**Background**

We sell motion components from a catalogue to small machine shops, laboratories and training centres. They already have compressed air and often move a tool or fixture about a metre between two stops. They need a pneumatic linear actuator with its own guide, so that the load bolts straight to the moving table. We expect to sell 2,000 a year.

**Goals**

- Stroke 1000 mm, with both end positions adjustable by hand along the travel.
- Carry 35 kg on an upward-facing table. Separately, withstand a moment of 12 N m in pitch, 7 N m in roll or 4 N m in yaw.
- Deliver 206 N at the table from 0.6 MPa air, after friction.
- Reach 1.5 m/s with light loads.
- At 0.8 MPa, stop 35 kg from 0.3 m/s, and 1.5 kg from 1.5 m/s, without outside stops.
- Signal both end positions to a 24 V DC controller.
- Let the user take up guide play while the unit stays on the machine.

**Constraints**

- At most 1350 mm long at any point of the stroke, 60 mm high and 80 mm wide, leads excluded.
- At most 6.5 kg, so that one person can fit it overhead.
- Air supply up to 0.8 MPa. Both air lines connect at one end, through G 1/8 ports.
- The machine offers four fixing points on 46 x 1206 mm, for M5 screws from above or M6 from below.
- Customers' fixtures use four M5 screws on 50 x 60 mm, the 60 mm along the travel.
- Surroundings from 5 to 60 °C, indoors, with workshop dust and fine chips.

---

**Thrust and length settle the type**

If I allow 30% for friction, 206 N at the table means 295 N at the piston. At 0.6 MPa that is 491 mm², a 25 mm bore. A 20 mm bore gives 188 N even without friction. At 0.8 MPa the 25 mm piston pushes with 393 N, and I size the load path for that.

A rod cylinder needs its own body plus 1000 mm of rod, so it passes 2000 mm when extended. The limit is 1350 mm. I therefore slit the tube and take the force out sideways. The piston is 147 mm long, and with head covers the unit comes to 1220 mm.

The guide could be a bought ball rail. A size 15 rail and block stands 24 mm high. On a 38 mm tube that makes 62 mm before there is any table. Beside the tube, with its centre some 36 mm from the bore, the thrust alone makes 393 N x 0.036 m = 14 N m of yaw. So I build the guide into the tube: four hardened flat wires in grooves, and eight 8 mm cam followers in the table. The table face then lies at 54 mm.

**Followers and rails**

Four upright followers, 53 mm apart along the travel, run on two level rails. Four tilted ones, 70 mm apart, run under 45° overhangs and hold the table down and sideways. With 35 kg centred, each upright follower carries 343 / 4 = 86 N. Of the steady moments roll is the worst: 7 N m over 23 mm is 304 N on two followers, or 152 N each. A rail's flat is 1.6 mm wide, which gives about 930 MPa of line contact. That calls for hardened bearing steel; the anodised aluminium beneath couldn't take it.

The two tilted followers on the port side sit in eccentrics with 0.3 mm of throw. A small slotted pinion turns each one, and a screw locks it. Both are reached from the table's side, so play comes out on the machine.

**Joining piston and table**

A rigid joint would make the piston fight the rails. Instead, a 3 mm neck rises through the 4.1 mm slit to a flat head. A steel ring straddles this head and stands in a round pocket under the table. It has about 0.1 mm of play in each of its two fits along the travel, and is free across and upward. Thrust acts about 18 mm below the joint, so it tips the piston with 393 N x 0.018 m = 7 N m. Two acetal wear rings with their middles 112 mm apart take that as 62 N each.

**A slit that has to stay shut**

A TPU belt closes the slit from inside, and the air presses its lips on to their seats. It dips 7.6 mm through the hollow piston, which has a seal at each end. A stainless band, 0.1 mm thick with a soft TPE lining, closes the slit from outside. It arches 10.5 mm over an acetal roller under the table. I estimate 280 MPa in that arch. Acetal separators keep the two strips apart, and nitrile scrapers lay the band back and wipe tube and rails. At each tube end a toothed clamp grips the belt, and set screws hold the band on the clamp's legs.

**Air from one end**

Two 5 mm passages run beside the bore. In each head cover, the upper side port feeds its own chamber and the lower one feeds the opposite chamber. The customer pipes the near cover; the far ports are plugged. At 1.5 m/s the piston sweeps 0.74 l/s. Through the narrowest drilling on its way, 3.7 mm, that is about 68 m/s, so I expect the speed to be reachable.

**Stopping**

An adjuster clamps anywhere along the tube. Four M4 screws draw two wedges up under the tilted rails. The adjuster carries a hydraulic absorber of 5.9 J and 7 mm stroke. Thrust at 0.8 MPa uses 393 N x 7 mm = 2.75 J. The table and piston weigh about 0.5 kg, so 35 kg from 0.3 m/s adds 1.6 J, and 1.5 kg from 1.5 m/s adds 2.25 J. The totals are 4.4 and 5.0 J. At 5.9 J the mean force is 840 N, and I allow 1.3 kN for the peak. I estimate that an adjuster slips at 2.3 kN, or 1.5 kN if greasy. Steel stoppers stand 0.5 mm proud of the table's plastic end covers, so the blow goes straight into the table.

With both adjusters against the head covers the table travels the full 1000 mm. Only near those ends does a hollow spigot enter the piston and trap air over the last 15 mm. A needle sets how fast it escapes.

**Making 2,000 a year**

Tube, head covers, yoke, table and wedges start as aluminium profiles, since each has a constant section that would otherwise need long milling. The tube is extruded with its slit closed and cut open afterwards. I gauge the bore to 25 ±0.15 mm after slitting and anodising, and make wear rings and cover bosses 24.7 mm to suit. One profile serves both head covers. End covers and belt clamps are moulded in glass-filled PBT, separators and wear rings in acetal, and seals in nitrile. The coupler, needles, spigots and piston ends are turned. Followers, absorbers, O-rings, magnets and reed switches are bought.

Two magnets in the yoke close a reed switch when the table's middle is within about 12 mm. The switches slide in grooves in the tube's side, and a lead can lie in the upper groove. No cable moves.

**Assembly and service**

Rails, their soft end pads and switch nuts slide into the tube first. The belt is threaded through the finished piston, the table goes over the coupler, and both enter the tube together. Play is set, the band is pushed through, and the end covers follow. Then come rail clamps, head covers, belt clamps, adjusters and switches. To change a belt or piston seal, the belt and band are released at both ends, an adjuster, a head cover and the rail clamps behind it come off, and table and piston slide out; needles, absorbers and switches are reached from outside.

**Check against the brief**

- Stroke and adjustable ends: met, 1000 mm.
- Payload: met on rail contact stress, at 86 N per upright follower and about 700 MPa; hardened bearing steel stands some 4,000 MPa at rest.
- Moments: met on the same limit, at about 930 MPa; the followers' load rating is to be checked against 152 N plus preload, and follower life is to be tested.
- Thrust: 295 N less an estimated drag of up to 46 N leaves about 249 N; to be tested.
- Speed of 1.5 m/s: to be tested with the port throttles in place and opened, as they may be narrower than the 3.7 mm drilling.
- Stopping: met on energy, at 4.4 and 5.0 of 5.9 J; at the absorber's peak the guide's load exceeds the steady moments, so it is to be worked out as below and tested.
- End signals: to be tested past the steel rails; the far switch is parked 56 mm beyond the stroke, where it stays silent, and must first be slid 64 mm back to report the end of the full stroke. Where an adjuster is set further in, as both are in the model, its switch must be slid after it.
- Play adjustment: met, with 0.3 mm of take-up at each eccentric.
- Size: missed in width once the port throttles are on; met without them, 1220 long, 54 high and 71.5 mm wide over the switches. Less half the table and half the near cover, the throttles have 80 - 35 - 30 = 15 mm to stand out, and the usual screw-in throttle for G 1/8 takes more than 20 mm.
- Mass: about 5.5 kg by estimate; to be weighed.
- Supply up to 0.8 MPa: to be proof-tested, since the pressure tends to spread the slit.
- Air lines, ports and table threads: met, with two G 1/8 ports in the near cover and four M5 threads on 50 x 60 mm.
- Fixing points: met on 46 x 1206 mm for M6 from below. M5 screws from above pass the M6 thread's 5.1 mm core with only 0.1 mm of play; whether that covers the spacing error over 1206 mm is to be worked out, or the holes must change.
- Temperature and dust: to be tested, above all belt and scrapers at 60 °C.

Some weak spots are still open. Full load and full speed don't go together: 35 kg at 1.5 m/s carries 40 J and needs stops in the machine. With the air line fully open, 393 N gives it those 40 J within about 0.1 m, and a load that drives an adjuster along the tube can crush a hand. So before release each of the near cover's two ports must get a throttle, within the 80 mm width and delivered at a setting proven to hold 35 kg to 0.3 m/s, also on the first stroke after venting; only light loads may have it opened, to reach 1.5 m/s. That need is missed, and the model has neither throttle. Still to be worked out is a needle that stands out less than 15 mm or sits in the near cover's own air passages. It must choke the air going in as well, since a vented tube holds no air ahead of the piston to brake it. Its setting then has to be found by trial. A tall load also pitches the table as it stops. From 0.3 m/s, 35 kg pushes with a mean 225 N, which at 50 mm above the absorber is already 11 N m. At the 1.3 kN peak, less thrust, it is up to 900 N and 45 N m, against the 12 N m asked for. Before release I must find a softer absorber or work out how high a load may stand. The absorber also stands 7 mm off the middle line, so its 1.3 kN peak yaws the table with 9 N m, more than twice the steady moment asked for. That alone puts about 184 N on a tilted follower and 1,030 MPa on its rail. If the followers' rating doesn't cover it, absorber and stoppers must move to the middle line. Held only at its ends, the tube sags by roughly 1.2 mm under 35 kg at mid-stroke; grooves low in its flanks can take a support from the machine. Only 1.0 mm of metal lies above the absorber's thread in the adjuster; its strength at the peak has yet to be calculated. The bore's tolerance is tight for a slit profile, so every tube needs gauging.

design.py (build123d, millimetres) builds the pieces and their assembly, and ends with product, the parts list, where each made piece names the folder of its shop programs. Its other words: bodies: what moves as one, the first standing still; joins: how the copies of a body hold; joints: a tree, each at 0 in the pose drawn; after: joints that move first; holds_by: the pair that keeps a setting, or hand, or load; flexible: thin and springy; stops: copies that meet at the end of a range; couples: gears, screws, belts and cables; followers: pushed along until they touch; cables: drawn only; order: each copy with the way it comes from, and how far; show: about six seconds of the product at work; stands: false if it is held, hung or bolted down; mounted: what a wall, door or bench holds; bends: pressed aside as the other moves; in_place: wound, tied or threaded where it sits; carries: the load of its use; yearly: how many are made in a year; spec: the ratings, loads, sizes and flows of such a product; drives: what moves each axis; tools: tool points with their payload; tolerances: datums, sizes and fits that matter, by piece. Part 1 of 2:

FILE: design.py
"""Rodless air cylinder with cam follower guide: bore 25, stroke 1000, two stroke adjusters and two reed switches.

The tube lies along y with its ports toward +x. "way" is +1 or -1 along y, "side" is +1 or -1 along x.
"""
import math
from typing import NamedTuple

from build123d import *


# ---------------------------------------------------------------- main sizes
BORE = 25
STROKE = 1000
LENGTH = STROKE + 220
AXIS_Z = 22
PAYLOAD = 35                            # kg, table up
TABLE_Y = -123                          # where the table stands
ADJUSTER_Y = {"near": -306, "far": 287}  # where the bridges are clamped
SWITCH_Y = {"near": -492, "far": 556}    # a switch is closed while the table's middle is within 12 of it; the far one is parked beyond the stroke

THREADS = {  # major diameter, pitch, tap drill
    "M2.5": (2.5, 0.45, 2.05), "M3": (3, 0.5, 2.5), "M4": (4, 0.7, 3.3), "M4x0.5": (4, 0.5, 3.5),
    "M5": (5, 0.8, 4.2), "M6": (6, 1, 5.1), "M10x1": (10, 1, 9),
    "G1/16": (7.723, 0.907, 6.8), "G1/8": (9.728, 0.907, 8.8),  # parallel pipe threads, ISO 228
}
DRILL_POINT = 140

# ---------------------------------------------------------------- head covers
HEAD_L, HEAD_W, HEAD_H = 30, 60, 40.5
CROWN_W, CROWN_H = 31, 41.1             # faced, so that an adjuster's lock plate passes over it
MOUNT_X, MOUNT_IN, MOUNT_D = 23, 7, 5.5  # mounting holes on 46 x 1206, for M5 to ISO 273
BOLT_X, BOLT_ZS, BOLT_SINK = 12, (7, 34), 4.5
TUNNEL_W, TUNNEL_Z = 14.6, (33.6, 38.8)
FUNNEL_R, FUNNEL_H = 1.5, 1.3           # the band's lead-in to the tunnel
BAND_SCREW_X, BAND_SCREW_IN = 5.5, 25
BELT_SCREW_INS = (4.5, 12.5)
PORT_IN, PORT_ZS = 16.5, (13, 30)       # side ports G 1/8 to ISO 16030: 7.4 of full thread, in a milled face
PORT_THREAD, PORT_DEPTH = 9.2, 10.6
FRONT_PORTS = ((0, AXIS_Z), (15, 24.5))
NEEDLE_IN = 24.5
BOTTOM_PORTS = ((0, 23.5), (18.5, PORT_IN))  # x and depth
BOTTOM_SEAT = (11.4, 1.1)               # for an O-ring 8.5 x 1.5 against the machine's base
BORE_PLAY = 0.3                         # of bosses and wear rings: the bore is as extruded, within 0.15 either way
BOSS_D, BOSS_L = BORE - BORE_PLAY, 6
GASKET_GROOVE_D, GASKET_GROOVE_W = 22, 2.7  # squeezes an O-ring 21 x 2 by 0.5
BYPASS_SEAT = (8.5, 1.15)               # for an O-ring 5.5 x 1.5
AIR_D, BLEED_D, BLEED_X = 4, 2, 8.2     # drillings
CROSS_IN, CROSS_Z = 25.5, 13            # the drilling that a ball closes, 1.5 or more from the other circuit's side port
UPPER_DIP = 16                          # of the drilling from the upper side port to the bore
FRONT_LEAN, FRONT_OFFSET = 17, 1.4      # the drilling from the outer front port leans down and outward, under that one
BALL_SINK, BALL_PRESS = 2.6, 0.1
SPIGOT_SEAT_D, SPIGOT_SEAT_L, SPIGOT_PRESS = 10, 7, 0.05
SPIGOT_D, SPIGOT_L, SPIGOT_BORE = 9, 20, 6  # 15 mm of air cushion
NEEDLE_SINK = 0.6
NEEDLE_MOUTH, NEEDLE_BORE_L, NEEDLE_SEAT_IN, NEEDLE_SEAT_D = (7, 5), 10.6, 23, 2.2
RING_WIRE, RING_GROOVE_D, RING_GROOVE = 0.8, 7.8, (0.9, 1.8)  # the needle's snap ring, DIN 7993 B 7
CLAMP_T, CLAMP_SCREW, CLAMP_HOLE = 0.8, (15.5, 26.5), 2.7  # rail end clamp

# ---------------------------------------------------------------- tube and rails
TUBE_L = LENGTH - 2 * HEAD_L
TUBE_W, TUBE_H, TOP_W, LEDGE_Z = 57, 38, 41.5, 25.5
WAIST_W = 37
GROOVE_X, GROOVE_ZS, GROOVE_D, GROOVE_MOUTH = 25.8, (14, 20), 4.8, 3.2
BYPASS_X, BYPASS_Z, BYPASS_D = 18.5, 12.5, 5
SLIT_W = 4.1
RAIL_W, RAIL_T, RAIL_R, RAIL_PROUD = 4, 2.5, 1.2, 0.3
RAIL_PLAY = 0.1                         # at each side, in its groove
RAIL_SPACER_L, RAIL_SPACER_SQUEEZE = 5, 0.6  # soft pads take up saw cuts and heat
RAIL_L = round(TUBE_L - 2 * (RAIL_SPACER_L - RAIL_SPACER_SQUEEZE), 1)
LEVEL_RAIL = (23, LEDGE_Z + RAIL_PROUD)  # middles of the running faces
TILTED_RAIL, TILT = (18.6, 33.5), 45

# ---------------------------------------------------------------- belt and band
BAND_W, BAND_L = 14, STROKE + 182
BAND_T = 0.1                                           # 280 MPa in its arch, half of what the strip endures
LINING_T, BEAD_W, BEAD_H, BEAD_GRIP = 0.6, 1, 0.6, 0.15
LINING_L = TUBE_L - 4                                  # the band's ends are bare
BAND_RISE, BAND_SLOPE, BAND_R = 10.5, 20, 45           # its arch in the table
BELT_W, BELT_H, BELT_L = 8.9, 2.6, LENGTH - 4
BELT_WEB, BELT_GAP, BELT_SNAP = 1.1, 2.4, 0.15         # its floor, the room between its arms, the catch of a ledge
BELT_DIP, BELT_SLOPE, BELT_R, BELT_FLAT = 7.6, 14, 50, 20  # its way through the piston
BELT_CLAMP_SINK, BELT_CLAMP_FACE, BELT_CLAMP_DIMPLE = 0.2, 1.4, (6.5, 2, 0.4)
BELT_CLAMP_L, BELT_CLAMP_NOSE, BELT_CLAMP_TOP = HEAD_L - BELT_CLAMP_SINK, 17.5, 38.1
BELT_CLAMP_RAMP, BELT_CLAMP_LIFT = (2.8, 1.6), 0.5     # it goes in lifted, clear of the belt
TOOTH_H, TOOTH_PITCH, TOOTH_COUNT = 0.3, 2, 7

# ---------------------------------------------------------------- piston
YOKE_L, YOKE_D, YOKE_BORE, YOKE_SLOT = 100, 21.5, 14.5, 11
SOCKET_D, SOCKET_L, SOCKET_PLAY = 15, 10.5, 0.05  # reamed in each end of the yoke, so that a piston end can't cock on its pin
NECK_L, NECK_T, NECK_Z, NECK_TOP = 40, 3, 38.6, 38.4
YOKE_HEAD_L, YOKE_HEAD_W, YOKE_HEAD_Z = 14, 18, 40.6
KNUCKLE_Y, KNUCKLE_Z, KNUCKLE_D, THROAT = 16, 35.8, 3.5, 2.3
PIN_D, PIN_L, PIN_Y, PIN_POSITION = 3, 20, 45.5, 0.08
END_L, END_D, END_STUB, END_PLAY = 23.5, 24, 9, 0.5
SEAT_D, WEAR_L, WEAR_D = 17.5, 12, BORE - BORE_PLAY
SEAL_GROOVE = (14.5, 19.5)
CUSHION_BORE, CUSHION_DEPTH, CUSHION_GROOVE_D, CUSHION_GROOVE = 10.5, 21, 13.6, (17.7, 22)
MAGNET_SIZE, MAGNET_X = (5, 25, 10), 5.7  # one in each flank of the yoke, sunk below the wear rings; the pair gives 5 mT at a reed, past the steel rails
MAGNET_POCKET = (28, 10.2, 2)           # its round corners centre the magnet
KEEL_T, SEPARATOR_W = 3.6, 13
KEEL_NOSE, RUNNER_T, RUNNER_NOSE = 54, 2, 62
COUPLER_D, COUPLER_BORE, COUPLER_Z = 25, 10, (38.6, 45.7)
COUPLER_PLAY = 0.1
ROLLER_D, ROLLER_L = 7, 7
ROLLER_Z = TUBE_H + BAND_RISE - LINING_T - ROLLER_D / 2

# ---------------------------------------------------------------- table
TABLE_L, TABLE_W, TABLE_TOP = 90, 70, 54
SKIRT_X, SKIRT_Z, UNDER_Z = 26, 26.5, 39.5
RELIEF_X, RELIEF_DEPTH = (8, 15.5), 0.6
WORK_HOLES = (50, 60)                   # M5, 10 deep
POCKET_D, POCKET_Z = 25.1, 46.3
CHANNEL_W, CHANNEL_L, CHANNEL_R, CHANNEL_Z = 16.6, 86, 4, 49.6
CHANNEL_RAMP = 30                       # its sloping ends turn the band down and out as it is threaded
CHANNEL_ROOF_L = CHANNEL_L - 2 * (CHANNEL_Z - UNDER_Z) / math.tan(math.radians(CHANNEL_RAMP))
FOLLOWER_D, FOLLOWER_W, FOLLOWER_STUD = 8, 5, 8
UPRIGHT_Y, TILTED_Y = 26.5, 35
UPRIGHT_Z = LEVEL_RAIL[1] + FOLLOWER_D / 2
COLLAR_UP, SEAT_UP, LOCK_UP = 4, 6.5, 13.5  # along a tilted follower's axis, from the middle of its rail
SEAT_W, LOCK_W = 9.5, 9
MODULE, GEAR_TEETH, PINION_TEETH, SHIFT, BACKLASH = 0.4, 20, 12, 0.3, 0.04
THROW, SLEEVE_D, PINION_SHAFT, ECCENTRIC_STUD = 0.3, 6.5, 3, 4.5
GEAR_W = SEAT_UP - COLLAR_UP
ECCENTRIC_Y = TILTED_Y + THROW
PINION_Y = ECCENTRIC_Y + MODULE * (GEAR_TEETH + PINION_TEETH) / 2
END_COVER_T, END_COVER_W, END_COVER_TOP, END_COVER_GAP = 10, 69.6, 53.6, 1
END_SCREW_X, END_SCREW_Z, END_SCREW_SINK = 23.5, 46.7, 3.5
STOPPER_X, STOPPER_D, STOPPER_PROUD, STRIKE_Z = 8, 7, 0.5, 47.5
WALL, DRAFT = 1.8, 1
SCRAPER_T, BACKUP_T, SCRAPER_PINS = 1.5, 0.8, ((26, 31.2), (28, 36.9))
SCRAPER_HOLE, SCRAPER_TOP, SCRAPER_PRESS = 3, 40.9, 0.15
LIP_LAND, LIP_HEEL, BAND_PRESS = 0.6, 39.3, 0.4           # the lip lays the band back with 10 N
LIP_TIP, LIP_NECK = 38.3, 38.9                            # heights of its tip's back and of the notch that lets it bend
WIPER_NOTCH, BAND_NOTCH = 0.9, 0.45                       # that notch's depth over the tube's top and over the band
SHELF_Z, CORING_W = 42.6, 2.4           # top of the end cover's shelf over the scraper, and the slots that thin it
SPACER_D = 6

# ---------------------------------------------------------------- stroke adjusters and switches
BRIDGE_L, BRIDGE_W, BRIDGE_TOP = 20, 60, 53.5
BRIDGE_SCREWS, BRIDGE_SINK = (49, 10), 4
RIB_TIP, RIB_SLOPE = (29.5, 34), 30     # so sloped, the pushes of rib and rail meet on the screws' line and a wedge can't tip
WEDGE_FOOT, WEDGE_HEEL, WEDGE_RELIEF = 29.8, 26.8, 0.3
STRIKE_X, LOCK_SCREW_X = 7, 17
LOCK_PLATE = (47, 5, 12)                # it passes over a head cover and stays under the table face
LOCK_GAP = 0.3
ABSORBER_PROUD, ABSORBER_L, ABSORBER_STROKE, ROD_D = 4.5, 45, 7, 3
FINE_SETTING = 11.5                     # how far an absorber screws out toward the table
SWITCH_SIZE, SWITCH_Z = (8, 22, 13), 11.8
SWITCH_SINK, NUT_D, NUT_L = 2.2, 4.5, 8
NUT_TONGUE_W, NUT_TONGUE_L, NUT_RELIEF = 2.8, 3.3, 1.5
LEAD_D, BOOT_D, BOOT_L = 3, 4.6, 7


# ================================================================ drawing aids
def slant(up, off):
    """x and z of a point measured from the middle of the tilted rail's face: up along the face, off away from it."""
    c, s = math.cos(math.radians(TILT)), math.sin(math.radians(TILT))
    return TILTED_RAIL[0] + up * c + off * s, TILTED_RAIL[1] + up * s - off * c


def under_rail(x, off):
    """The point at x on the plane that lies off from the tilted rail's face."""
    x0, z0 = slant(0, off)
    return x, z0 + (x - x0) * math.tan(math.radians(TILT))


def across_rail(x, up):
    """The point at x on the plane that stands square to the tilted rail's face at up."""
    x0, z0 = slant(up, 0)
    return x, z0 - (x - x0) / math.tan(math.radians(TILT))


def follower_axis(side, y, up):
    """A point on a tilted follower's axis."""
    x, z = slant(up, FOLLOWER_D / 2)
    return side * x, y, z


def outward(side):
    """The direction of a tilted follower's axis."""
    return side * math.cos(math.radians(TILT)), 0, math.sin(math.radians(TILT))


def on_bore(x):
    return x, AXIS_Z + math.sqrt((BORE / 2) ** 2 - x * x)


def both_sides(half):
    """A whole outline from its right half."""
    return [*half, *[(-c[0], *c[1:]) for c in reversed(half) if c[0]]]


def outline(corners):
    """A sketch through corners (u, v), or (u, v, radius) where they are rounded."""
    points = [c[:2] for c in corners]
    turn = sum(a[0] * b[1] - a[1] * b[0] for a, b in zip(points, points[1:] + points[:1]))
    with BuildSketch() as sketch:
        Polygon(*(points if turn > 0 else points[::-1]), align=None)
        for radius in sorted({c[2] for c in corners if len(c) > 2}):
            rounded = [c[:2] for c in corners if c[2:] == (radius,)]
            fillet([v for v in sketch.vertices() if any(math.dist((v.X, v.Y), p) < 1e-6 for p in rounded)], radius)
    return sketch.sketch


def across(y=0):
    """The plane of a cross-section at y; its normal points to -y."""
    return Plane.XZ.offset(-y)


def place(at, z_dir=(0, 0, 1), x_dir=None):
    return Location(Plane(at, x_dir=x_dir, z_dir=z_dir))


def turned(profile):
    """A solid of revolution about z from (radius, z) corners."""
    with BuildPart() as part:
        revolve(Plane.XZ * outline(profile), Axis.Z)
    return part.part


class Drilling(NamedTuple):
    """One drilled hole: its mouth, its direction into the metal, and its full diameter's depth."""
    name: str
    at: tuple
    way: tuple
    d: float
    depth: float
    thread: str = ""
    thread_depth: float = 0
    seat: tuple = ()        # flat counterbore: diameter, depth
    chamfer: float = 0      # at the mouth, or on the counterbore's floor
    reamed: bool = False


def tapped(name, at, way, thread, thread_depth, depth, seat=(), chamfer=0.3):
    return Drilling(name, at, way, THREADS[thread][2], depth, thread, thread_depth, seat, 0 if seat else chamfer)


def drilled(holes):
    """What the drills, taps and counterbores of these holes take out."""
    tools = []
    for hole in holes:
        steps = [hole.seat] if hole.seat else []
        steps += [(THREADS[hole.thread][0], hole.thread_depth)] if hole.thread else []
        steps += [(hole.d, hole.depth)]
        profile, z = [(0, 0)], 0
        for d, depth in steps:
            profile += [(d / 2, z), (d / 2, depth)]
            z = depth
        if hole.chamfer:
            k = 3 if hole.seat else 1
            r, mouth = profile[k]
            profile[k:k + 1] = [(r + hole.chamfer, mouth), (r, mouth + hole.chamfer)]
        profile.append((0, z + hole.d / 2 / math.tan(math.radians(DRILL_POINT / 2))))
        tools.append(place(hole.at, hole.way) * turned(profile))
    return tools


def listed(holes):
    """The threads of these holes, for the product's list."""
    return [{"male": False, "d": THREADS[h.thread][0], "pitch": THREADS[h.thread][1], "from": list(h.at),
             "to": list(Vector(h.at) + Vector(h.way) * h.thread_depth)} for h in holes if h.thread]


def male(thread, z0, z1):
    return [{"male": True, "d": THREADS[thread][0], "pitch": THREADS[thread][1], "from": [0, 0, z0], "to": [0, 0, z1]}]


def swerve(rise, slope, radius, flat):
    """Half of a strip's detour, from its middle outward, as (y, height): end of the flat, of the first arc, of the slope, of the second arc."""
    a = math.radians(slope)
    arc_y, arc_z = radius * math.sin(a), math.copysign(radius * (1 - math.cos(a)), rise)
    run = abs(rise - 2 * arc_z) / math.tan(a)
    return [(flat, rise), (flat + arc_y, rise - arc_z), (flat + arc_y + run, arc_z), (flat + 2 * arc_y + run, 0)]


def height_at(y, rise, slope, radius, flat):
    """How far that strip is lifted or lowered at y from the table's middle."""
    a, b, c, d = swerve(rise, slope, radius, flat)
    sag = lambda run: math.copysign(radius - math.sqrt(radius ** 2 - run ** 2), rise)
    if y <= b[0]:
        return rise - sag(max(y - a[0], 0))
    return b[1] + (c[1] - b[1]) * (y - b[0]) / (c[0] - b[0]) if y <= c[0] else sag(max(d[0] - y, 0))


def strip_path(length, z, rise, slope, radius, flat):
    """The line that a strip of this length follows along the tube and round the piston."""
    half = swerve(rise, slope, radius, flat)
    end = length / 2  # the detour draws each end in by up to 1.5, which leaves 1.5 or more beyond the set screws' axes
    a, b, c, d = [Vector(0, TABLE_Y - y, z + h) for y, h in half]
    e, f, g, h = [Vector(0, TABLE_Y + y, z + h) for y, h in half]
    with BuildLine() as path:
        Line((0, -end, z), d)
        TangentArc(d, c, tangent=(0, 1, 0))
        Line(c, b)
        TangentArc(b, a, tangent=b - c)
        if flat:
            Line(a, e)
        TangentArc(e, f, tangent=(0, 1, 0))
        Line(f, g)
        TangentArc(g, h, tangent=g - f)
        Line(h, (0, end, z))
    return path.wire()


BAND_WAY = (BAND_RISE, BAND_SLOPE, BAND_R, 0)
BELT_WAY = (-BELT_DIP, BELT_SLOPE, BELT_R, BELT_FLAT)
BORE_TOP = AXIS_Z + BORE / 2
WEB_Z = BORE_TOP + 1.7
LIP_SEAT = (on_bore(BELT_W / 2 + 0.05), (2.4, BORE_TOP + 0.4))  # the slope that a lip of the belt seals on
LEAD_IN = 0.5


# ================================================================ tube, rails, belt and band
def rail_places():
    """The middle of each rail's section, and its lean."""
    level, tilted = (LEVEL_RAIL[0], LEVEL_RAIL[1] - RAIL_T / 2), slant(0, -RAIL_T / 2)
    return [(side * x, z, side * lean) for (x, z), lean in ((level, 0), (tilted, TILT - 180)) for side in (1, -1)]


def tube_section():
    """As extruded: a web still closes the slit."""
    half, top, waist = TUBE_W / 2, TOP_W / 2, WAIST_W / 2
    vee = -4.2
    feet = [(5, 0), (6, 1), (15, 1), (16, 0), (half - 0.8, 0), (half, 0.8)]
    support_groove = [(half, 4.8, 0.4), (half - 4.5, 5.6, 1), (half - 4.5, 10.3, 1), (half - 1.8, 10.3, 0.6), (half - 1.8, 8.8, 0.4), (half, 8.8, 0.4)]
    recess = [(half, LEDGE_Z - 0.8), (half - 0.8, LEDGE_Z), (waist, LEDGE_Z, 0.4), (*across_rail(waist, vee), 1),
              (*slant(vee, -RAIL_PROUD), 0.5), (*under_rail(top, -RAIL_PROUD), 0.4), (top, TUBE_H, 0.5)]
    band, floor = BAND_W / 2 + 0.2, TUBE_H - LINING_T
    run_out, throat = LIP_SEAT
    belt_seat = [(run_out[0], BORE_TOP - 2), run_out, throat, (throat[0], BORE_TOP + 0.65),
                 (throat[0] + 0.45, BORE_TOP + 1.1), (throat[0] + 0.45, WEB_Z)]  # slopes for the belt's lips and ledges
    land, deep = BAND_W / 2 - BEAD_W + BEAD_GRIP, floor - BEAD_H - 0.2
    band_seat = [(land - 0.25, floor), (land, floor - 0.25), (land, deep), (band, deep), (band, TUBE_H + 1)]  # the lining's beads grip the land
    with BuildSketch() as sketch:
        add(outline(both_sides(feet + support_groove + recess)))
        add([outline(both_sides(belt_seat)), outline(both_sides(band_seat))], mode=Mode.SUBTRACT)
        with Locations((0, AXIS_Z)):
            Circle(BORE / 2, mode=Mode.SUBTRACT)
        with Locations(*[(side * BYPASS_X, BYPASS_Z) for side in (1, -1)]):
            Circle(BYPASS_D / 2, mode=Mode.SUBTRACT)
        with Locations(*[(side * GROOVE_X, z) for side in (1, -1) for z in GROOVE_ZS]):
            Circle(GROOVE_D / 2, mode=Mode.SUBTRACT)
        with Locations(*[(side * half, z) for side in (1, -1) for z in GROOVE_ZS]):
            Rectangle(GROOVE_D, GROOVE_MOUTH, mode=Mode.SUBTRACT)
        for x, z, lean in rail_places():
            with Locations(Location((x, z, 0), lean) * Pos(0, RAIL_PLAY / 2)):  # the rail bears on the floor, and two lips keep it in
                RectangleRounded(RAIL_W + 2 * RAIL_PLAY, RAIL_T + RAIL_PLAY, RAIL_R + RAIL_PLAY / 2, mode=Mode.SUBTRACT)
    return sketch.sketch


def tube_holes():
    holes = []
    for way in (1, -1):
        y, inward = way * TUBE_L / 2, (0, -way, 0)
        holes += [tapped("cover bolt", (side * BOLT_X, y, z), inward, "M4", 11, 13) for side in (1, -1) for z in BOLT_ZS]
        holes += [tapped("end clamp screw", (side * CLAMP_SCREW[0], y, CLAMP_SCREW[1]), inward, "M2.5", 6.5, 8) for side in (1, -1)]
    return holes


def make_cylinder_tube():
    with BuildPart() as part:
        extrude(across() * tube_section(), TUBE_L / 2, both=True)
        with Locations((0, 0, BORE_TOP)):
            Box(SLIT_W, TUBE_L, TUBE_H - BORE_TOP, align=(Align.CENTER, Align.CENTER, Align.MIN), mode=Mode.SUBTRACT)
        with Locations(*[place((0, way * TUBE_L / 2, AXIS_Z), (0, -way, 0)) for way in (1, -1)]):
            Cone(BORE / 2 + LEAD_IN, BORE / 2 - LEAD_IN, 2 * LEAD_IN, align=(Align.CENTER, Align.CENTER, Align.MIN), mode=Mode.SUBTRACT)  # lead-in for the seals
        add(drilled(tube_holes()), mode=Mode.SUBTRACT)
    return part.part


def rail_bar(length):
    with BuildPart() as part:
        with BuildSketch(across()):
            RectangleRounded(RAIL_W, RAIL_T, RAIL_R)
        extrude(amount=length / 2, both=True)
    return part.part


def make_guide_rail():
    return rail_bar(RAIL_L)


def make_rail_spacer():
    return rail_bar(RAIL_SPACER_L)


def end_clamp_outline(grow=0):
    """Three lobes: round the screw, and over the end of each rail."""
    lobes = [(CLAMP_SCREW, 2.9), ((LEVEL_RAIL[0] + 0.5, LEVEL_RAIL[1] - RAIL_T / 2), 2), (slant(0, -RAIL_T / 2), 2)]
    corners = []
    for (before, r0), (centre, r), (after, r1) in zip(lobes[-1:] + lobes, lobes, lobes[1:] + lobes):
        a0 = math.atan2(centre[1] - before[1], centre[0] - before[0]) - math.acos((r0 - r) / math.dist(before, centre))
        a1 = math.atan2(after[1] - centre[1], after[0] - centre[0]) - math.acos((r - r1) / math.dist(centre, after))
        half = (a1 - a0) % math.tau / 2
        reach = (r + grow) / math.cos(half)
        corners.append((centre[0] + reach * math.cos(a0 + half), centre[1] + reach * math.sin(a0 + half), r + grow))
    return corners


def make_end_clamp():
    with BuildPart() as part:
        with BuildSketch():
            add(outline(end_clamp_outline()))
            with Locations(CLAMP_SCREW):
                Circle(CLAMP_HOLE / 2, mode=Mode.SUBTRACT)
        extrude(amount=CLAMP_T)
    return part.part


def belt_section():
    """Thin lips that the air presses on their seats, ledges that catch behind the throat, shoulders that bear on the tube, and two arms."""
    (x0, z0), (x1, z1) = LIP_SEAT
    seated = lambda x: (x, z0 + (z1 - z0) * (x0 - x) / (x0 - x1))
    tip, waist, ledge, arm, top = BELT_W / 2, x1 - 0.05, x1 + BELT_SNAP, SLIT_W / 2 - 0.05, BORE_TOP + BELT_H
    catch = BORE_TOP + 0.65
    half = [(tip, BORE_TOP - 2), seated(tip), seated(waist), (waist, catch), (ledge, catch + ledge - waist), (ledge, WEB_Z - 0.35), (waist, WEB_Z),
            (arm, WEB_Z), (arm, top - 0.3), (arm - 0.25, top), (BELT_GAP / 2, top), (BELT_GAP / 2, BORE_TOP + BELT_WEB)]
    with BuildSketch() as sketch:
        add(outline(both_sides(half)))
        with Locations((0, AXIS_Z)):
            Circle(BORE / 2, mode=Mode.SUBTRACT)
    return sketch.sketch


def make_seal_belt():
    path = strip_path(BELT_L, BORE_TOP, *BELT_WAY)
    with BuildPart() as part:
        sweep(across((path @ 0).Y) * belt_section(), path)
    return part.part


def make_dust_band():
    path = strip_path(BAND_L, TUBE_H, *BAND_WAY)
    with BuildPart() as part:
        with BuildSketch(across((path @ 0).Y)):
            with Locations((0, TUBE_H + BAND_T / 2)):
                Rectangle(BAND_W, BAND_T)
        sweep(path=path)
    return part.part


def lining_section():
    edge, under = BAND_W / 2, TUBE_H - LINING_T
    return outline(both_sides([(edge - BEAD_W, under), (edge - BEAD_W, under - BEAD_H), (edge, under - BEAD_H), (edge, TUBE_H)]))


def make_band_lining():
    path = strip_path(LINING_L, TUBE_H, *BAND_WAY)
    with BuildPart() as part:
        sweep(across((path @ 0).Y) * lining_section(), path)
    return part.part


BELT_CLAMP_PARTING, BELT_CLAMP_SLOT = 36, BELT_W + 0.5


def belt_clamp_dimple():
    with BuildSketch(across()) as sketch:
        with Locations((0, (BORE_TOP + BELT_CLAMP_TOP) / 2)):
            RectangleRounded(*BELT_CLAMP_DIMPLE[:2], 0.4)
    return sketch.sketch


def make_belt_clamp():
    """A channel with a closed face. Set screws sink the teeth of its rib into the belt until its legs stand on the tunnel's floor.
    The legs run on under the band's edges, with a ramp at their tips, and stop on the tube's end."""
    half, foot, roof, web = TUNNEL_W / 2 - 0.2, TUNNEL_Z[0], BORE_TOP + BELT_H, BORE_TOP + BELT_WEB
    inner, rib, (run, fall) = BELT_W / 2 + 0.2, BELT_GAP / 2 - 0.3, BELT_CLAMP_RAMP
    outside = [(half - 0.9, foot), (half - 0.05, foot + 0.9), (half, BELT_CLAMP_PARTING), (half - 0.1, BELT_CLAMP_TOP, 0.4)]
    channel = [(rib, web), (rib + 0.1, roof, 0.3), (inner, roof, 0.3), (inner + 0.1, foot), (inner + 0.1, foot - 1)]
    tail = [(BELT_CLAMP_NOSE, TUBE_H), (BELT_CLAMP_L - run, TUBE_H), (BELT_CLAMP_L, TUBE_H - fall), (BELT_CLAMP_L, HEAD_H), (BELT_CLAMP_NOSE, HEAD_H)]
    with BuildPart() as part:
        with BuildSketch(across()):
            add(outline(both_sides(outside)))
            with Locations((0, AXIS_Z)):
                Circle(BORE / 2 + 0.1, mode=Mode.SUBTRACT)
        extrude(amount=-BELT_CLAMP_L)
        extrude(across(BELT_CLAMP_FACE) * outline(both_sides(channel)), BELT_CLAMP_L, dir=(0, 1, 0), mode=Mode.SUBTRACT)
        with Locations((0, BELT_CLAMP_NOSE, BELT_CLAMP_PARTING - 1)):
            Box(BELT_CLAMP_SLOT, BELT_CLAMP_L, 4, align=(Align.CENTER, Align.MIN, Align.MIN), mode=Mode.SUBTRACT)
        extrude(Plane.YZ * outline(tail), TUNNEL_W, both=True, mode=Mode.SUBTRACT)
        with BuildSketch(Plane.YZ):
            with Locations((BELT_CLAMP_NOSE - TOOTH_PITCH * (TOOTH_COUNT + 1) / 2 + 0.5, web)):
                with GridLocations(TOOTH_PITCH, 0, TOOTH_COUNT, 1):
                    add(outline([(-0.2, 0), (-0.15, -TOOTH_H), (0.15, -TOOTH_H), (0.7, 0)]))
        extrude(amount=rib, both=True)
        extrude(belt_clamp_dimple(), -BELT_CLAMP_DIMPLE[2], mode=Mode.SUBTRACT)
    return part.part


# ================================================================ head covers
def head_section(stock=0):
    """stock: what the profile has in hand on its port side and its crown."""
    crown, half = CROWN_W / 2, HEAD_W / 2
    flank = lambda more: [(half - 0.6, 0), (half + more, 0.6 + more), (half + more, HEAD_H - 0.6 - more), (half - 0.6, HEAD_H), (crown + 1, HEAD_H), (crown, CROWN_H)]
    cap = [(side * crown, CROWN_H + stock) for side in (1, -1)] if stock else []
    body = flank(stock) + cap + [(-x, z) for x, z in reversed(flank(0))]
    with BuildSketch() as tunnel:
        add(outline(both_sides([(TUNNEL_W / 2, TUNNEL_Z[0], 1.2), (TUNNEL_W / 2, TUNNEL_Z[1], 0.4)])))
        with Locations((0, AXIS_Z)):
            Circle(BORE / 2, mode=Mode.SUBTRACT)
    with BuildSketch() as sketch:
        add(outline(body))
        add(tunnel.sketch, mode=Mode.SUBTRACT)
    return sketch.sketch


def head_holes(way):
    """The holes of a head cover whose inside lies toward way. The upper side port and the middle ports feed this end
    of the bore, and the other three feed the far end through a passage in the tube."""
    side, inner, boss = HEAD_W / 2, way * HEAD_L, way * (HEAD_L + BOSS_L)
    inward, back, up, down, left = (0, way, 0), (0, -way, 0), (0, 0, 1), (0, 0, -1), (-1, 0, 0)
    dip, lean, holes = math.radians(UPPER_DIP), math.radians(FRONT_LEAN), []
    for x in (MOUNT_X, -MOUNT_X):
        holes += [Drilling("mounting hole", (x, way * MOUNT_IN, HEAD_H), down, MOUNT_D, HEAD_H - 12, seat=(9, 5.5)),
                  tapped("mounting thread", (x, way * MOUNT_IN, 0), up, "M6", 9.5, 13)]
    holes += [Drilling("cover bolt", (x, 0, z), inward, 4.5, HEAD_L + 0.5, seat=(7.6, BOLT_SINK)) for x in (BOLT_X, -BOLT_X) for z in BOLT_ZS]
    holes += [tapped("set screw", (x, way * depth, CROWN_H), down, "M3", 4, 4.8, chamfer=0.15) for x, depth in set_screw_places()]
    holes += [tapped("side port", (side, way * PORT_IN, z), left, "G1/8", PORT_THREAD, PORT_DEPTH, chamfer=0.4) for z in PORT_ZS]
    (x0, z0), (x1, z1) = FRONT_PORTS
    holes += [tapped("front port", (x0, 0, z0), inward, "G1/16", 7.5, HEAD_L), tapped("front port", (x1, 0, z1), inward, "G1/16", 7.5, 9)]
    holes += [Drilling("needle", (side, way * NEEDLE_IN, AXIS_Z), left, 5, NEEDLE_BORE_L, seat=NEEDLE_MOUTH, chamfer=0.4, reamed=True),
              tapped("needle thread", (side - NEEDLE_BORE_L, way * NEEDLE_IN, AXIS_Z), left, "M4x0.5", 8.7, NEEDLE_SEAT_IN - NEEDLE_BORE_L, chamfer=0)]
    # the air's way inside
    holes += [tapped("bottom port", (x, way * depth, 0), up, "M5", 7.5, AXIS_Z + (1 if x else -2), seat=BOTTOM_SEAT) for x, depth in BOTTOM_PORTS]
    aside = Vector(1, 0, -1).normalized()
    holes += [Drilling("front link", tuple(Vector(x1, 0, z1) - aside * FRONT_OFFSET), tuple(Vector(inward) * math.cos(lean) + aside * math.sin(lean)), 3.5, 17.5),
              Drilling("lower link", (side - PORT_DEPTH, way * PORT_IN, PORT_ZS[0]), left, 6, 13.1 - PORT_DEPTH),
              Drilling("upper link", (side, way * PORT_IN, PORT_ZS[1] + 2), (-math.cos(dip), 0, -math.sin(dip)), AIR_D, 31),
              Drilling("needle seat", (side - NEEDLE_SEAT_IN, way * NEEDLE_IN, AXIS_Z), left, NEEDLE_SEAT_D, 4.2),
              Drilling("bleed", (BLEED_X, boss, AXIS_Z), back, BLEED_D, HEAD_L + BOSS_L - NEEDLE_IN),
              Drilling("spigot seat", (0, boss, AXIS_Z), back, SPIGOT_SEAT_D, SPIGOT_SEAT_L - 0.1, chamfer=0.4, reamed=True),
              Drilling("own passage", (-way * BYPASS_X, inner, BYPASS_Z), back, AIR_D, HEAD_L - CROSS_IN + 1, seat=BYPASS_SEAT),
              Drilling("other passage", (way * BYPASS_X, inner, BYPASS_Z), back, AIR_D, HEAD_L - PORT_IN + 1, seat=BYPASS_SEAT),
              Drilling("own link", (-way * side, way * CROSS_IN, CROSS_Z), (way, 0, 0), 3.7, side + 2),
              Drilling("ball seat", (-way * side, way * CROSS_IN, CROSS_Z), (way, 0, 0), AIR_D - BALL_PRESS, 5.5, chamfer=0.3, reamed=True)]
    if way < 0:
        holes += [Drilling("other link", (side - 13, way * PORT_IN, PORT_ZS[0]), left, AIR_D, side - 13 + BYPASS_X + 1)]
    return holes


def set_screw_places():
    return [(BAND_SCREW_X, BAND_SCREW_IN), (-BAND_SCREW_X, BAND_SCREW_IN), *[(0, depth) for depth in BELT_SCREW_INS]]


CLAMP_POCKET, CLAMP_HEAD_ROOM = CLAMP_T + 0.2, (5.5, 2.5)


def head_cover(way):
    inner = way * HEAD_L
    r, groove, flank = BOSS_D / 2, GASKET_GROOVE_D / 2, (BOSS_L - GASKET_GROOVE_W) / 2
    boss = [(0, 0), (r, 0), (r, flank), (groove, flank), (groove, BOSS_L - flank), (r, BOSS_L - flank), (r, BOSS_L - 0.5), (r - 0.5, BOSS_L), (0, BOSS_L)]
    with BuildPart() as part:
        extrude(across() * head_section(), HEAD_L, dir=(0, way, 0))
        add(place((0, inner, AXIS_Z), (0, way, 0)) * turned(boss))
        for side in (1, -1):
            pocket = outline([(side * x, z, r) for x, z, r in end_clamp_outline(0.25)])
            extrude(across(inner) * pocket, CLAMP_POCKET, dir=(0, -way, 0), mode=Mode.SUBTRACT)
            with Locations(place((side * CLAMP_SCREW[0], inner, CLAMP_SCREW[1]), (0, -way, 0))):
                Cylinder(CLAMP_HEAD_ROOM[0] / 2, CLAMP_HEAD_ROOM[1], align=(Align.CENTER, Align.CENTER, Align.MIN), mode=Mode.SUBTRACT)
        with BuildSketch(across(inner)):  # lead-in for the band
            with Locations((0, TUNNEL_Z[1] + LEAD_IN)):
                RectangleRounded(TUNNEL_W + 2 * LEAD_IN, FUNNEL_H + 2 * FUNNEL_R, FUNNEL_R, align=(Align.CENTER, Align.MAX))
        extrude(amount=way * (FUNNEL_R - 0.5), taper=45, mode=Mode.SUBTRACT)
        for tool in drilled(head_holes(way)):
            add(tool, mode=Mode.SUBTRACT)
        with BuildSketch(Plane.YZ.offset(HEAD_W / 2 - RING_GROOVE[0])):  # groove of the needle's snap ring
            with Locations((way * NEEDLE_IN, AXIS_Z)):
                Circle(RING_GROOVE_D / 2)
        extrude(amount=RING_GROOVE[0] - RING_GROOVE[1], mode=Mode.SUBTRACT)
    return part.part


def make_near_head_cover():
    return head_cover(1)


def make_far_head_cover():
    return head_cover(-1)


def spigot_profile():
    seat, r, bore = (SPIGOT_SEAT_D + SPIGOT_PRESS) / 2, SPIGOT_D / 2, SPIGOT_BORE / 2
    return [(bore, -SPIGOT_SEAT_L), (seat - 0.4, -SPIGOT_SEAT_L), (seat, -SPIGOT_SEAT_L + 0.8), (seat, 0), (r, 0),
            (r, SPIGOT_L - 2), (r - 0.7, SPIGOT_L), (bore, SPIGOT_L)]


def make_cushion_spigot():
    return turned(spigot_profile())


NEEDLE_NOSE_D, NEEDLE_SLOT = 5.9, (1, 1.2)
COLLAR_D, COLLAR, COLLAR_CHAMFER = 6.9, (2, 3.2), 0.25
NEEDLE_GROOVE, NEEDLE_THREAD = (6, 7.4), (11, 16)
NEEDLE_GROOVE_D = 3.5                                  # squeezes an O-ring 3.5 x 1 by a quarter


def needle_profile():
    """From the slotted nose at z = 0 to the point. Opened fully, its collar meets the snap ring while its O-ring is still in the bore."""
    nose, collar, (c0, c1), (g0, g1), (t0, t1) = NEEDLE_NOSE_D / 2, COLLAR_D / 2, COLLAR, NEEDLE_GROOVE, NEEDLE_THREAD
    return [(0, 0), (nose - 0.3, 0), (nose, 0.3), (nose, c0), (collar - COLLAR_CHAMFER, c0), (collar, c0 + COLLAR_CHAMFER), (collar, c1),
            (2.45, c1), (2.45, g0), (NEEDLE_GROOVE_D / 2, g0), (NEEDLE_GROOVE_D / 2, g1), (2.45, g1), (2.45, g1 + 1), (1.6, g1 + 1),
            (1.6, t0 - 1), (2, t0 - 0.6), (2, t1 - 0.4), (1.6, t1), (1.25, t1), (1.25, 21), (0.6, 24), (0, 24)]


def make_cushion_needle():
    with BuildPart() as part:
        add(turned(needle_profile()))
        Box(NEEDLE_SLOT[0], 8, NEEDLE_SLOT[1], align=(Align.CENTER, Align.CENTER, Align.MIN), mode=Mode.SUBTRACT)
    return part.part


# ================================================================ piston
def yoke_section():
    neck, head = NECK_T / 2, YOKE_HEAD_W / 2
    root = AXIS_Z + YOKE_D / 2
    tee = [(4, root - 1.5), (neck, root + 0.8, 1), (neck, NECK_Z, 0.8), (head, NECK_Z, 0.4), (head, YOKE_HEAD_Z, 0.4)]
    rib = BORE_TOP + BELT_WEB - BELT_DIP + 0.3
    belt_room = [(3.3, AXIS_Z), (3.3, rib + 1.9, 0.6), (0.9, rib + 1.9, 0.4), (0.9, rib, 0.4)]
    with BuildSketch() as hollow:
        with Locations((0, AXIS_Z)):
            Circle(YOKE_BORE / 2)
        with Locations((0, root)):
            Rectangle(2, 2 * (root - rib), mode=Mode.SUBTRACT)
        add(outline(both_sides(belt_room)))
    with BuildSketch() as sketch:
        with Locations((0, AXIS_Z)):
            Circle(YOKE_D / 2)
        add(outline(both_sides(tee)))
        add(hollow.sketch, mode=Mode.SUBTRACT)
    return sketch.sketch


YOKE_SLOT_Z, YOKE_SLOT_R = AXIS_Z + 4.5, 3


def yoke_sockets():
    return [Drilling("socket", (0, way * YOKE_L / 2, AXIS_Z), (0, -way, 0), SOCKET_D, SOCKET_L, chamfer=0.3, reamed=True) for way in (1, -1)]


def make_piston_yoke():
    with BuildPart() as part:
        extrude(across() * yoke_section(), YOKE_L / 2, both=True)
        add(drilled(yoke_sockets()), mode=Mode.SUBTRACT)
        for way in (1, -1):
            with BuildSketch(Plane.XY.offset(NECK_TOP)):  # the head stays in the middle only
                with Locations((0, way * (YOKE_HEAD_L + YOKE_L) / 2)):
                    Rectangle(YOKE_D, YOKE_L)
            extrude(amount=5, mode=Mode.SUBTRACT)
            with BuildSketch(Plane.XY.offset(YOKE_SLOT_Z)):  # the belt enters here
                with Locations((0, way * (NECK_L + YOKE_L) / 2)):
                    RectangleRounded(YOKE_SLOT, YOKE_L, YOKE_SLOT_R)
            extrude(amount=YOKE_D, mode=Mode.SUBTRACT)
            with BuildSketch(Plane.YZ):  # keyhole for a separator
                with Locations((way * KNUCKLE_Y, KNUCKLE_Z)):
                    Circle(KNUCKLE_D / 2)
                with Locations((way * (KNUCKLE_Y + 3), KNUCKLE_Z)):
                    Rectangle(6, THROAT)
                with Locations((way * PIN_Y, AXIS_Z)):
                    Circle(PIN_D / 2)
            extrude(amount=YOKE_D, both=True, mode=Mode.SUBTRACT)
        for side in (1, -1):
            with BuildSketch(Plane.YZ.offset(side * MAGNET_X)):  # pocket for a magnet
                with Locations((0, AXIS_Z)):
                    RectangleRounded(*MAGNET_POCKET)
            extrude(amount=side * YOKE_D, mode=Mode.SUBTRACT)
    return part.part


def piston_end_profile():
    """From the stub that sits in the yoke, past the seats of wear ring and seal, to the cushion bore. Its pin carries the thrust."""
    stub, seat, r, mouth, groove = (SOCKET_D - SOCKET_PLAY) / 2, SEAT_D / 2, END_D / 2, CUSHION_BORE / 2, CUSHION_GROOVE_D / 2
    (s0, s1), (c0, c1), floor = SEAL_GROOVE, CUSHION_GROOVE, END_L - CUSHION_DEPTH
    return [(0, -END_STUB), (stub - 0.5, -END_STUB), (stub, 0.5 - END_STUB), (stub, END_PLAY), (seat - 0.3, END_PLAY), (seat, END_PLAY + 0.3),
            (seat, WEAR_L + END_PLAY), (r, WEAR_L + END_PLAY),
            (r, s0), (seat, s0), (seat, s1), (r, s1), (r, END_L - 0.8), (r - 0.8, END_L), (mouth + 0.3, END_L), (mouth, END_L - 0.3),
            (mouth, c1), (groove, c1), (groove, c0), (mouth, c0), (mouth, floor), (0, floor - mouth / math.tan(math.radians(DRILL_POINT / 2)))]


def piston_end_holes():
    return [Drilling("pin", (SOCKET_D / 2, 0, PIN_Y - YOKE_L / 2), (-1, 0, 0), PIN_D, SOCKET_D + 1)]


def make_piston_end():
    with BuildPart() as part:
        add(turned(piston_end_profile()))
        add(drilled(piston_end_holes()), mode=Mode.SUBTRACT)
    return part.part


TONGUE_L = 3


def make_wear_ring():
    """Its axis is z, from the yoke outward. Its ramp, toward +y, is round like the belt's underside and lifts it back into the slit."""
    lean, bore = WEAR_L * math.tan(math.radians(0.5)), SEAT_D / 2 + 0.05
    start, end = [Vector(0, height_at(YOKE_L / 2 + z, *BELT_WAY) - 0.25, z) for z in (-TONGUE_L, WEAR_L)]
    with BuildPart() as belt_room:
        with Locations((0, SOCKET_D / 4, WEAR_L / 2)):
            Box(YOKE_SLOT, BORE, 2 * WEAR_L, align=(Align.CENTER, Align.MIN, Align.CENTER))
        with Locations(place((start + end) / 2, end - start, (1, 0, 0))):
            Cylinder(BORE / 2, 4 * WEAR_L, mode=Mode.SUBTRACT)
    with BuildPart() as part:
        add(turned([(bore, 0), (WEAR_D / 2 - lean, 0), (WEAR_D / 2, WEAR_L), (bore + lean, WEAR_L)]))
        with BuildSketch(Plane.XY.offset(-TONGUE_L)):  # keys it in the yoke's slot
            with Locations((0, SOCKET_D / 2 + 0.1)):
                Rectangle(YOKE_SLOT - 0.4, 3, align=(Align.CENTER, Align.MIN))
        extrude(amount=TONGUE_L)
        add(belt_room.part, mode=Mode.SUBTRACT)
        with BuildSketch():  # grease grooves
            with PolarLocations(WEAR_D / 2 + 0.3, 3, start_angle=240, angular_range=90):
                Circle(0.9)
        extrude(amount=WEAR_L, taper=0.5, mode=Mode.SUBTRACT)
    return part.part


def piston_seal_profile():
    """A U-cup, heel at z = 0; its lips are drawn into what they press on, the outer by 0.4 and the inner by 0.25."""
    inner, outer = SEAT_D / 2, BORE / 2
    return [(inner + 0.1, 0), (outer - 0.25, 0), (outer - 0.25, 1.6), (outer + 0.4, 4.2), (outer - 0.5, 4.2), (outer - 1.3, 1.8, 0.4),
            (inner + 1.2, 1.8, 0.4), (inner + 0.6, 4.2), (inner - 0.25, 4.2), (inner + 0.1, 1.6)]


def make_piston_seal():
    return turned(piston_seal_profile())


CUSHION_SEAL_D, CUSHION_SEAL_H = 13, 3.9  # it floats in its groove, also when the spigot has stretched it


def cushion_seal_profile():
    lip, r = SPIGOT_D / 2 - 0.3, CUSHION_SEAL_D / 2
    return [(lip + 0.6, 0), (r, 0), (r, CUSHION_SEAL_H), (lip + 1, CUSHION_SEAL_H), (lip, 1.6), (lip, 1.2)]


def make_cushion_seal():
    """Four lands guide it in its groove. Its flat face seals; pushed the other way, it lets air by through flutes and notches."""
    with BuildPart() as part:
        add(turned(cushion_seal_profile()))
        with Locations((0, 0, CUSHION_SEAL_H)):
            with PolarLocations(CUSHION_BORE / 2, 4):
                Box(4, 4, 1.6, mode=Mode.SUBTRACT)
            with PolarLocations(CUSHION_GROOVE_D / 2, 4):
                Box(1.6, 4, 2 * CUSHION_SEAL_H, mode=Mode.SUBTRACT)
    return part.part

def make_belt_separator():
    """Its keel runs in the slit, and its back carries the band up to the roller. A runner under the keel lies between the belt's arms;
    its tapered nose clears the seated belt's floor and peels the belt out of its catch."""
    start, wing_end = COUPLER_D / 2 + 0.5, 26
    band = lambda y: TUBE_H + height_at(y, *BAND_WAY)
    belt = lambda y: BORE_TOP + BELT_H + height_at(y, *BELT_WAY) + 0.3
    floor = lambda y: BORE_TOP + BELT_WEB + height_at(y, *BELT_WAY) + 0.15
    butt, step, wing, top = NECK_L / 2 + 0.1, NECK_TOP + 0.1, LINING_T + BEAD_H + 0.4, TUBE_H - LINING_T - 0.3
    root, heel = AXIS_Z + YOKE_D / 2 + 0.3, butt + YOKE_SLOT_R
    keel = [(start, step), (butt, step), (butt, root), (heel, root), *[(y, belt(y)) for y in (heel, 28, 33, 50, KEEL_NOSE)], (KEEL_NOSE, top),
            *[(y, band(y) - LINING_T - 0.3) for y in (47, 38, 30, 16, start)]]
    runner = [(heel, root), *[(y, floor(y)) for y in (heel, 28, 33, 50, KEEL_NOSE)], (RUNNER_NOSE, top - 0.9, 0.4), (RUNNER_NOSE, top, 0.4), (50, top)]
    wings = [(start, band(start) - wing), (wing_end, band(wing_end) - wing), (wing_end, band(wing_end) - wing - 1.5), (start, band(start) - wing - 1.5)]
    with BuildPart() as part:
        with BuildSketch(Plane.YZ):
            add(outline(keel))
            with Locations((KNUCKLE_Y, KNUCKLE_Z)):
                Circle(KNUCKLE_D / 2 - 0.05)
                Rectangle(butt - KNUCKLE_Y + 1, THROAT - 0.1, align=(Align.MIN, Align.CENTER))
        extrude(amount=KEEL_T / 2, both=True)
        extrude(Plane.YZ * outline(runner), RUNNER_T / 2, both=True)
        for side in (1, -1):
            extrude(Plane.YZ * outline(wings), side * SEPARATOR_W / 2, dir=(1, 0, 0), taper=DRAFT / 2)
    return part.part


def coupler_profile():
    (z0, z1), r, bore = COUPLER_Z, COUPLER_D / 2, COUPLER_BORE / 2
    return [(bore, z0), (r - 0.3, z0), (r, z0 + 0.3), (r, z1 - 0.5), (r - 0.5, z1), (bore, z1)]


def make_coupler():
    """Tight on the yoke along the travel; free across it, and up and down in the table."""
    with BuildPart() as part:
        add(turned(coupler_profile()))
        with Locations((0, 0, YOKE_HEAD_Z)):
            Box(COUPLER_D + 2, YOKE_HEAD_L + COUPLER_PLAY, 5, align=(Align.CENTER, Align.CENTER, Align.MAX), mode=Mode.SUBTRACT)
        with BuildSketch(Plane.XY.offset(ROLLER_Z - PIN_D / 2)):
            SlotCenterToCenter(PIN_L, PIN_D + COUPLER_PLAY)
        extrude(amount=5, mode=Mode.SUBTRACT)
    return part.part


def roller_profile():
    r, bore, half = ROLLER_D / 2, PIN_D / 2 + 0.1, ROLLER_L / 2
    return [(bore, -half), (r - 0.4, -half), (r, 0.4 - half), (r, half - 0.4), (r - 0.4, half), (bore, half)]


def make_band_roller():
    return turned(roller_profile())


# ================================================================ table
def table_section():
    half, (r0, r1), low = TABLE_W / 2, RELIEF_X, TABLE_TOP - RELIEF_DEPTH
    skirt = across_rail(SKIRT_X, SEAT_UP - 0.3)
    corners = [(SKIRT_X - (UNDER_Z - skirt[1]), UNDER_Z, 1), (*skirt, 1), (SKIRT_X, SKIRT_Z, 0.4), (half - 0.6, SKIRT_Z), (half, SKIRT_Z + 0.6),
               (half, TABLE_TOP - 1), (half - 1, TABLE_TOP), (r1, TABLE_TOP), (r1 - RELIEF_DEPTH, low), (r0 + RELIEF_DEPTH, low), (r0, TABLE_TOP)]
    return outline(both_sides(corners))


def table_holes():
    holes = []
    for way in (1, -1):
        for side in (1, -1):
            holes += [tapped("work hole", (side * WORK_HOLES[0] / 2, way * WORK_HOLES[1] / 2, TABLE_TOP), (0, 0, -1), "M5", 10, 11.5),
                      tapped("end cover screw", (side * END_SCREW_X, way * TABLE_L / 2, END_SCREW_Z), (0, -way, 0), "M4", 7, 8.5),
                      tapped("upright follower", (side * TABLE_W / 2, way * UPRIGHT_Y, UPRIGHT_Z), (-side, 0, 0), "M4", 10.5, 11.5, chamfer=0)]
        holes += [tapped("fixed follower", follower_axis(-1, way * TILTED_Y, SEAT_UP), outward(-1), "M4", 7, 8.5, chamfer=0.2),
                  Drilling("eccentric", follower_axis(1, way * ECCENTRIC_Y, SEAT_UP), outward(1), SLEEVE_D, LOCK_UP - SEAT_UP + 1, reamed=True),
                  Drilling("pinion", follower_axis(1, way * PINION_Y, SEAT_UP), outward(1), PINION_SHAFT, LOCK_UP - SEAT_UP + 1, reamed=True)]
    return holes


LOCK_RUN = 4.7  # the lock pocket's length between centres


def make_slide_table():
    with BuildPart() as part:
        extrude(across() * table_section(), TABLE_L / 2, both=True)
        with BuildSketch(Plane.XY.offset(POCKET_Z)):
            Circle(POCKET_D / 2)
        extrude(amount=UNDER_Z - POCKET_Z, mode=Mode.SUBTRACT)
        for z, length in ((UNDER_Z, CHANNEL_L), (CHANNEL_Z, CHANNEL_ROOF_L)):
            with BuildSketch(Plane.XY.offset(z)):
                RectangleRounded(CHANNEL_W, length, CHANNEL_R)
        loft(ruled=True, mode=Mode.SUBTRACT)
        for way in (1, -1):
            for side in (1, -1):  # seats of the tilted followers, open to the end
                with BuildSketch(Plane(follower_axis(side, way * TILTED_Y, SEAT_UP), (0, way, 0), outward(side))):
                    with Locations((SEAT_W, 0)):
                        SlotCenterToCenter(2 * SEAT_W, SEAT_W)
                extrude(amount=-10, mode=Mode.SUBTRACT)
            with BuildSketch(Plane(follower_axis(1, way * (TILTED_Y + LOCK_RUN / 2), LOCK_UP), (0, way, 0), outward(1))):
                SlotCenterToCenter(LOCK_RUN, LOCK_W)
            extrude(amount=12, mode=Mode.SUBTRACT)
        add(drilled(table_holes()), mode=Mode.SUBTRACT)
    return part.part


def gear_section(teeth, shift):
    """Involute teeth of 20 degrees, the first one on +x."""
    pressure = math.radians(20)
    pitch = MODULE * teeth / 2
    base, tip, root = pitch * math.cos(pressure), pitch + MODULE * (1 + shift), pitch - MODULE * (1.25 - shift)
    involute = lambda a: math.tan(a) - a
    half = (MODULE * (math.pi / 2 + 2 * shift * math.tan(pressure)) - BACKLASH) / 2 / pitch + involute(pressure)
    first = max(base, root)
    flank = [(r, half - involute(math.acos(base / r))) for r in (first + (tip - first) * k / 4 for k in range(5))]
    with BuildSketch() as sketch:
        with BuildLine():
            for k in range(teeth):
                at = lambda r, a: (r * math.cos(a + k * math.tau / teeth), r * math.sin(a + k * math.tau / teeth))
                foot = flank[0][1]
                for sense in (1, -1):
                    Spline([at(r, sense * a) for r, a in flank])
                    if first > root:
                        Line(at(root, sense * foot), at(first, sense * foot))
                ThreePointArc(at(tip, -flank[-1][1]), at(tip, 0), at(tip, flank[-1][1]))
                ThreePointArc(at(root, foot), at(root, math.pi / teeth), at(root, math.tau / teeth - foot))
        make_face()
    return sketch.sketch


ECCENTRIC_L = LOCK_UP - COLLAR_UP - 0.3


def eccentric_profile():
    r, tip = SLEEVE_D / 2 - 0.02, MODULE * (GEAR_TEETH / 2 + 1 - SHIFT)
    return [(0, 0), (tip, 0), (tip, GEAR_W), (r, GEAR_W), (r, ECCENTRIC_L - 0.3), (r - 0.3, ECCENTRIC_L), (0, ECCENTRIC_L)]


def eccentric_holes():
    return [tapped("follower and lock screw", (-THROW, 0, 0), (0, 0, 1), "M4", ECCENTRIC_L + 1.5, ECCENTRIC_L + 3, chamfer=0)]


def make_eccentric_gear():
    with BuildPart() as part:
        extrude(gear_section(GEAR_TEETH, -SHIFT), GEAR_W)
        add(turned([(0, GEAR_W), *eccentric_profile()[3:]]))
        add(drilled(eccentric_holes()), mode=Mode.SUBTRACT)
    return part.part


CLIP_Z, PINION_SLOT = LOCK_UP - COLLAR_UP + 0.2, (1, 0.8)
PINION_L = CLIP_Z + 2.2


def pinion_profile():
    r, tip, groove = PINION_SHAFT / 2 - 0.02, MODULE * (PINION_TEETH / 2 + 1 + SHIFT), 1.9 / 2  # groove of DIN 6799 1.9
    return [(0, 0), (tip, 0), (tip, GEAR_W), (r, GEAR_W), (r, CLIP_Z), (groove, CLIP_Z), (groove, CLIP_Z + 0.55), (r, CLIP_Z + 0.55),
            (r, PINION_L - 0.3), (r - 0.3, PINION_L), (0, PINION_L)]


def make_adjusting_gear():
    with BuildPart() as part:
        extrude(gear_section(PINION_TEETH, SHIFT), GEAR_W)
        add(turned([(0, GEAR_W), *pinion_profile()[3:]]))
        with Locations((0, 0, PINION_L)):
            Box(PINION_SLOT[0], 4, PINION_SLOT[1], align=(Align.CENTER, Align.CENTER, Align.MAX), mode=Mode.SUBTRACT)
    return part.part


def sleeve_profile(d, bore, length):
    return [(bore / 2, 0), (d / 2, 0), (d / 2, length), (bore / 2, length)]


FOLLOWER_SPACER = (8, 4.1, GEAR_W)
COVER_SPACER = (SPACER_D, 4.4, END_COVER_T - END_SCREW_SINK - 0.1)


def make_follower_spacer():
    return turned(sleeve_profile(*FOLLOWER_SPACER))


def make_cover_spacer():
    return turned(sleeve_profile(*COVER_SPACER))


def tube_contour(gap, foot):
    """The right half of a line that follows the tube's top and recess at a gap, down to the height foot."""
    x, nose = TOP_W / 2 + gap, slant(-4.2 + gap, gap)
    low = (nose[0] + nose[1] - foot, foot)
    return [(x, TUBE_H + gap), under_rail(x, gap), nose, low]


def end_cover_outline():
    half, foot = END_COVER_W / 2, SKIRT_Z
    corner, heel, nose, low = tube_contour(END_COVER_GAP, foot + 1.4)
    return both_sides([(*corner, 1), (*heel, 1), (*nose, 1), low, (low[0], foot), (half, foot, 0.6), (half, END_COVER_TOP, 1)])


def scraper_room():
    """The recess in an end cover's back; it is 0.2 shallower than scraper and backup plate, and squeezes them against the table."""
    with BuildPart() as room:
        with BuildSketch():
            with Locations((0, SKIRT_Z - 1)):
                Rectangle(END_COVER_W - 2 * WALL, SCRAPER_TOP - SKIRT_Z + 1, align=(Align.CENTER, Align.MIN))
        extrude(amount=SCRAPER_T + BACKUP_T - 0.2, taper=DRAFT)
    return room.part


def make_end_cover():
    """Its back is at z = 0, against the table; y is up."""
    t = END_COVER_T
    half, floor = END_COVER_W / 2 - WALL, END_COVER_T - WALL
    corner, heel, nose, low = tube_contour(END_COVER_GAP + WALL, SKIRT_Z + WALL)
    hollow = both_sides([(corner[0], SHELF_Z, 1), heel, (*nose, 0.5), (*low, 0.5), (half, SKIRT_Z + WALL, 0.8), (half, END_COVER_TOP - WALL, 0.8)])
    screws = [(side * END_SCREW_X, END_SCREW_Z) for side in (1, -1)]
    stoppers = [(side * STOPPER_X, STRIKE_Z) for side in (1, -1)]
    lean = lambda depth: depth * math.tan(math.radians(DRAFT))
    with BuildPart() as part:
        extrude(outline(end_cover_outline()), t, taper=DRAFT)
        fillet(part.faces().sort_by(Axis.Z)[-1].edges(), 0.35)
        extrude(outline(hollow), floor, taper=DRAFT, mode=Mode.SUBTRACT)
        add(scraper_room(), mode=Mode.SUBTRACT)
        sink, top = t - END_SCREW_SINK, END_COVER_TOP - WALL / 2
        with BuildSketch():  # bosses, tied to the top wall
            for spots, r in ((screws, SPACER_D / 2 + 1.4), (stoppers, STOPPER_D / 2 + 1.7)):
                with Locations(*spots):
                    Circle(r)
                    Rectangle(2 * r, top - spots[0][1], align=(Align.CENTER, Align.MIN))
        extrude(amount=floor, taper=-DRAFT)
        with BuildSketch(Plane.XY.offset(sink - 1.5)):  # pads under the screws' heads
            with Locations(*[(x, top) for x, z in screws]):
                Rectangle(11, top - corner[1] + 1, align=(Align.CENTER, Align.MAX))
        extrude(amount=floor - sink + 1.5, taper=-DRAFT)
        with BuildSketch():  # coring under the stoppers
            with Locations(*stoppers):
                RectangleRounded(CORING_W, STRIKE_Z - SHELF_Z, 0.5, align=(Align.CENTER, Align.MAX))
        extrude(amount=floor, taper=DRAFT, mode=Mode.SUBTRACT)
        with Locations(*[(side * x, z) for side in (1, -1) for x, z in SCRAPER_PINS]):
            add(turned([(0, 0.1), (1.15, 0.1), (1.42, 0.4), (1.42 + lean(floor), floor), (0, floor)]))
        with Locations(*screws):
            add(turned([(0, 0), (SPACER_D / 2 + 0.12, 0), (SPACER_D / 2 + 0.05, sink), (4, sink), (4.07, t), (0, t)]), mode=Mode.SUBTRACT)
        with Locations(*stoppers):
            add(turned([(0, 0), (STOPPER_D / 2 + 0.75, 0), (STOPPER_D / 2 + 0.7, 1.3), (STOPPER_D / 2 + 0.15, 1.3), (STOPPER_D / 2 + 0.06, t), (0, t)]), mode=Mode.SUBTRACT)
    return part.part
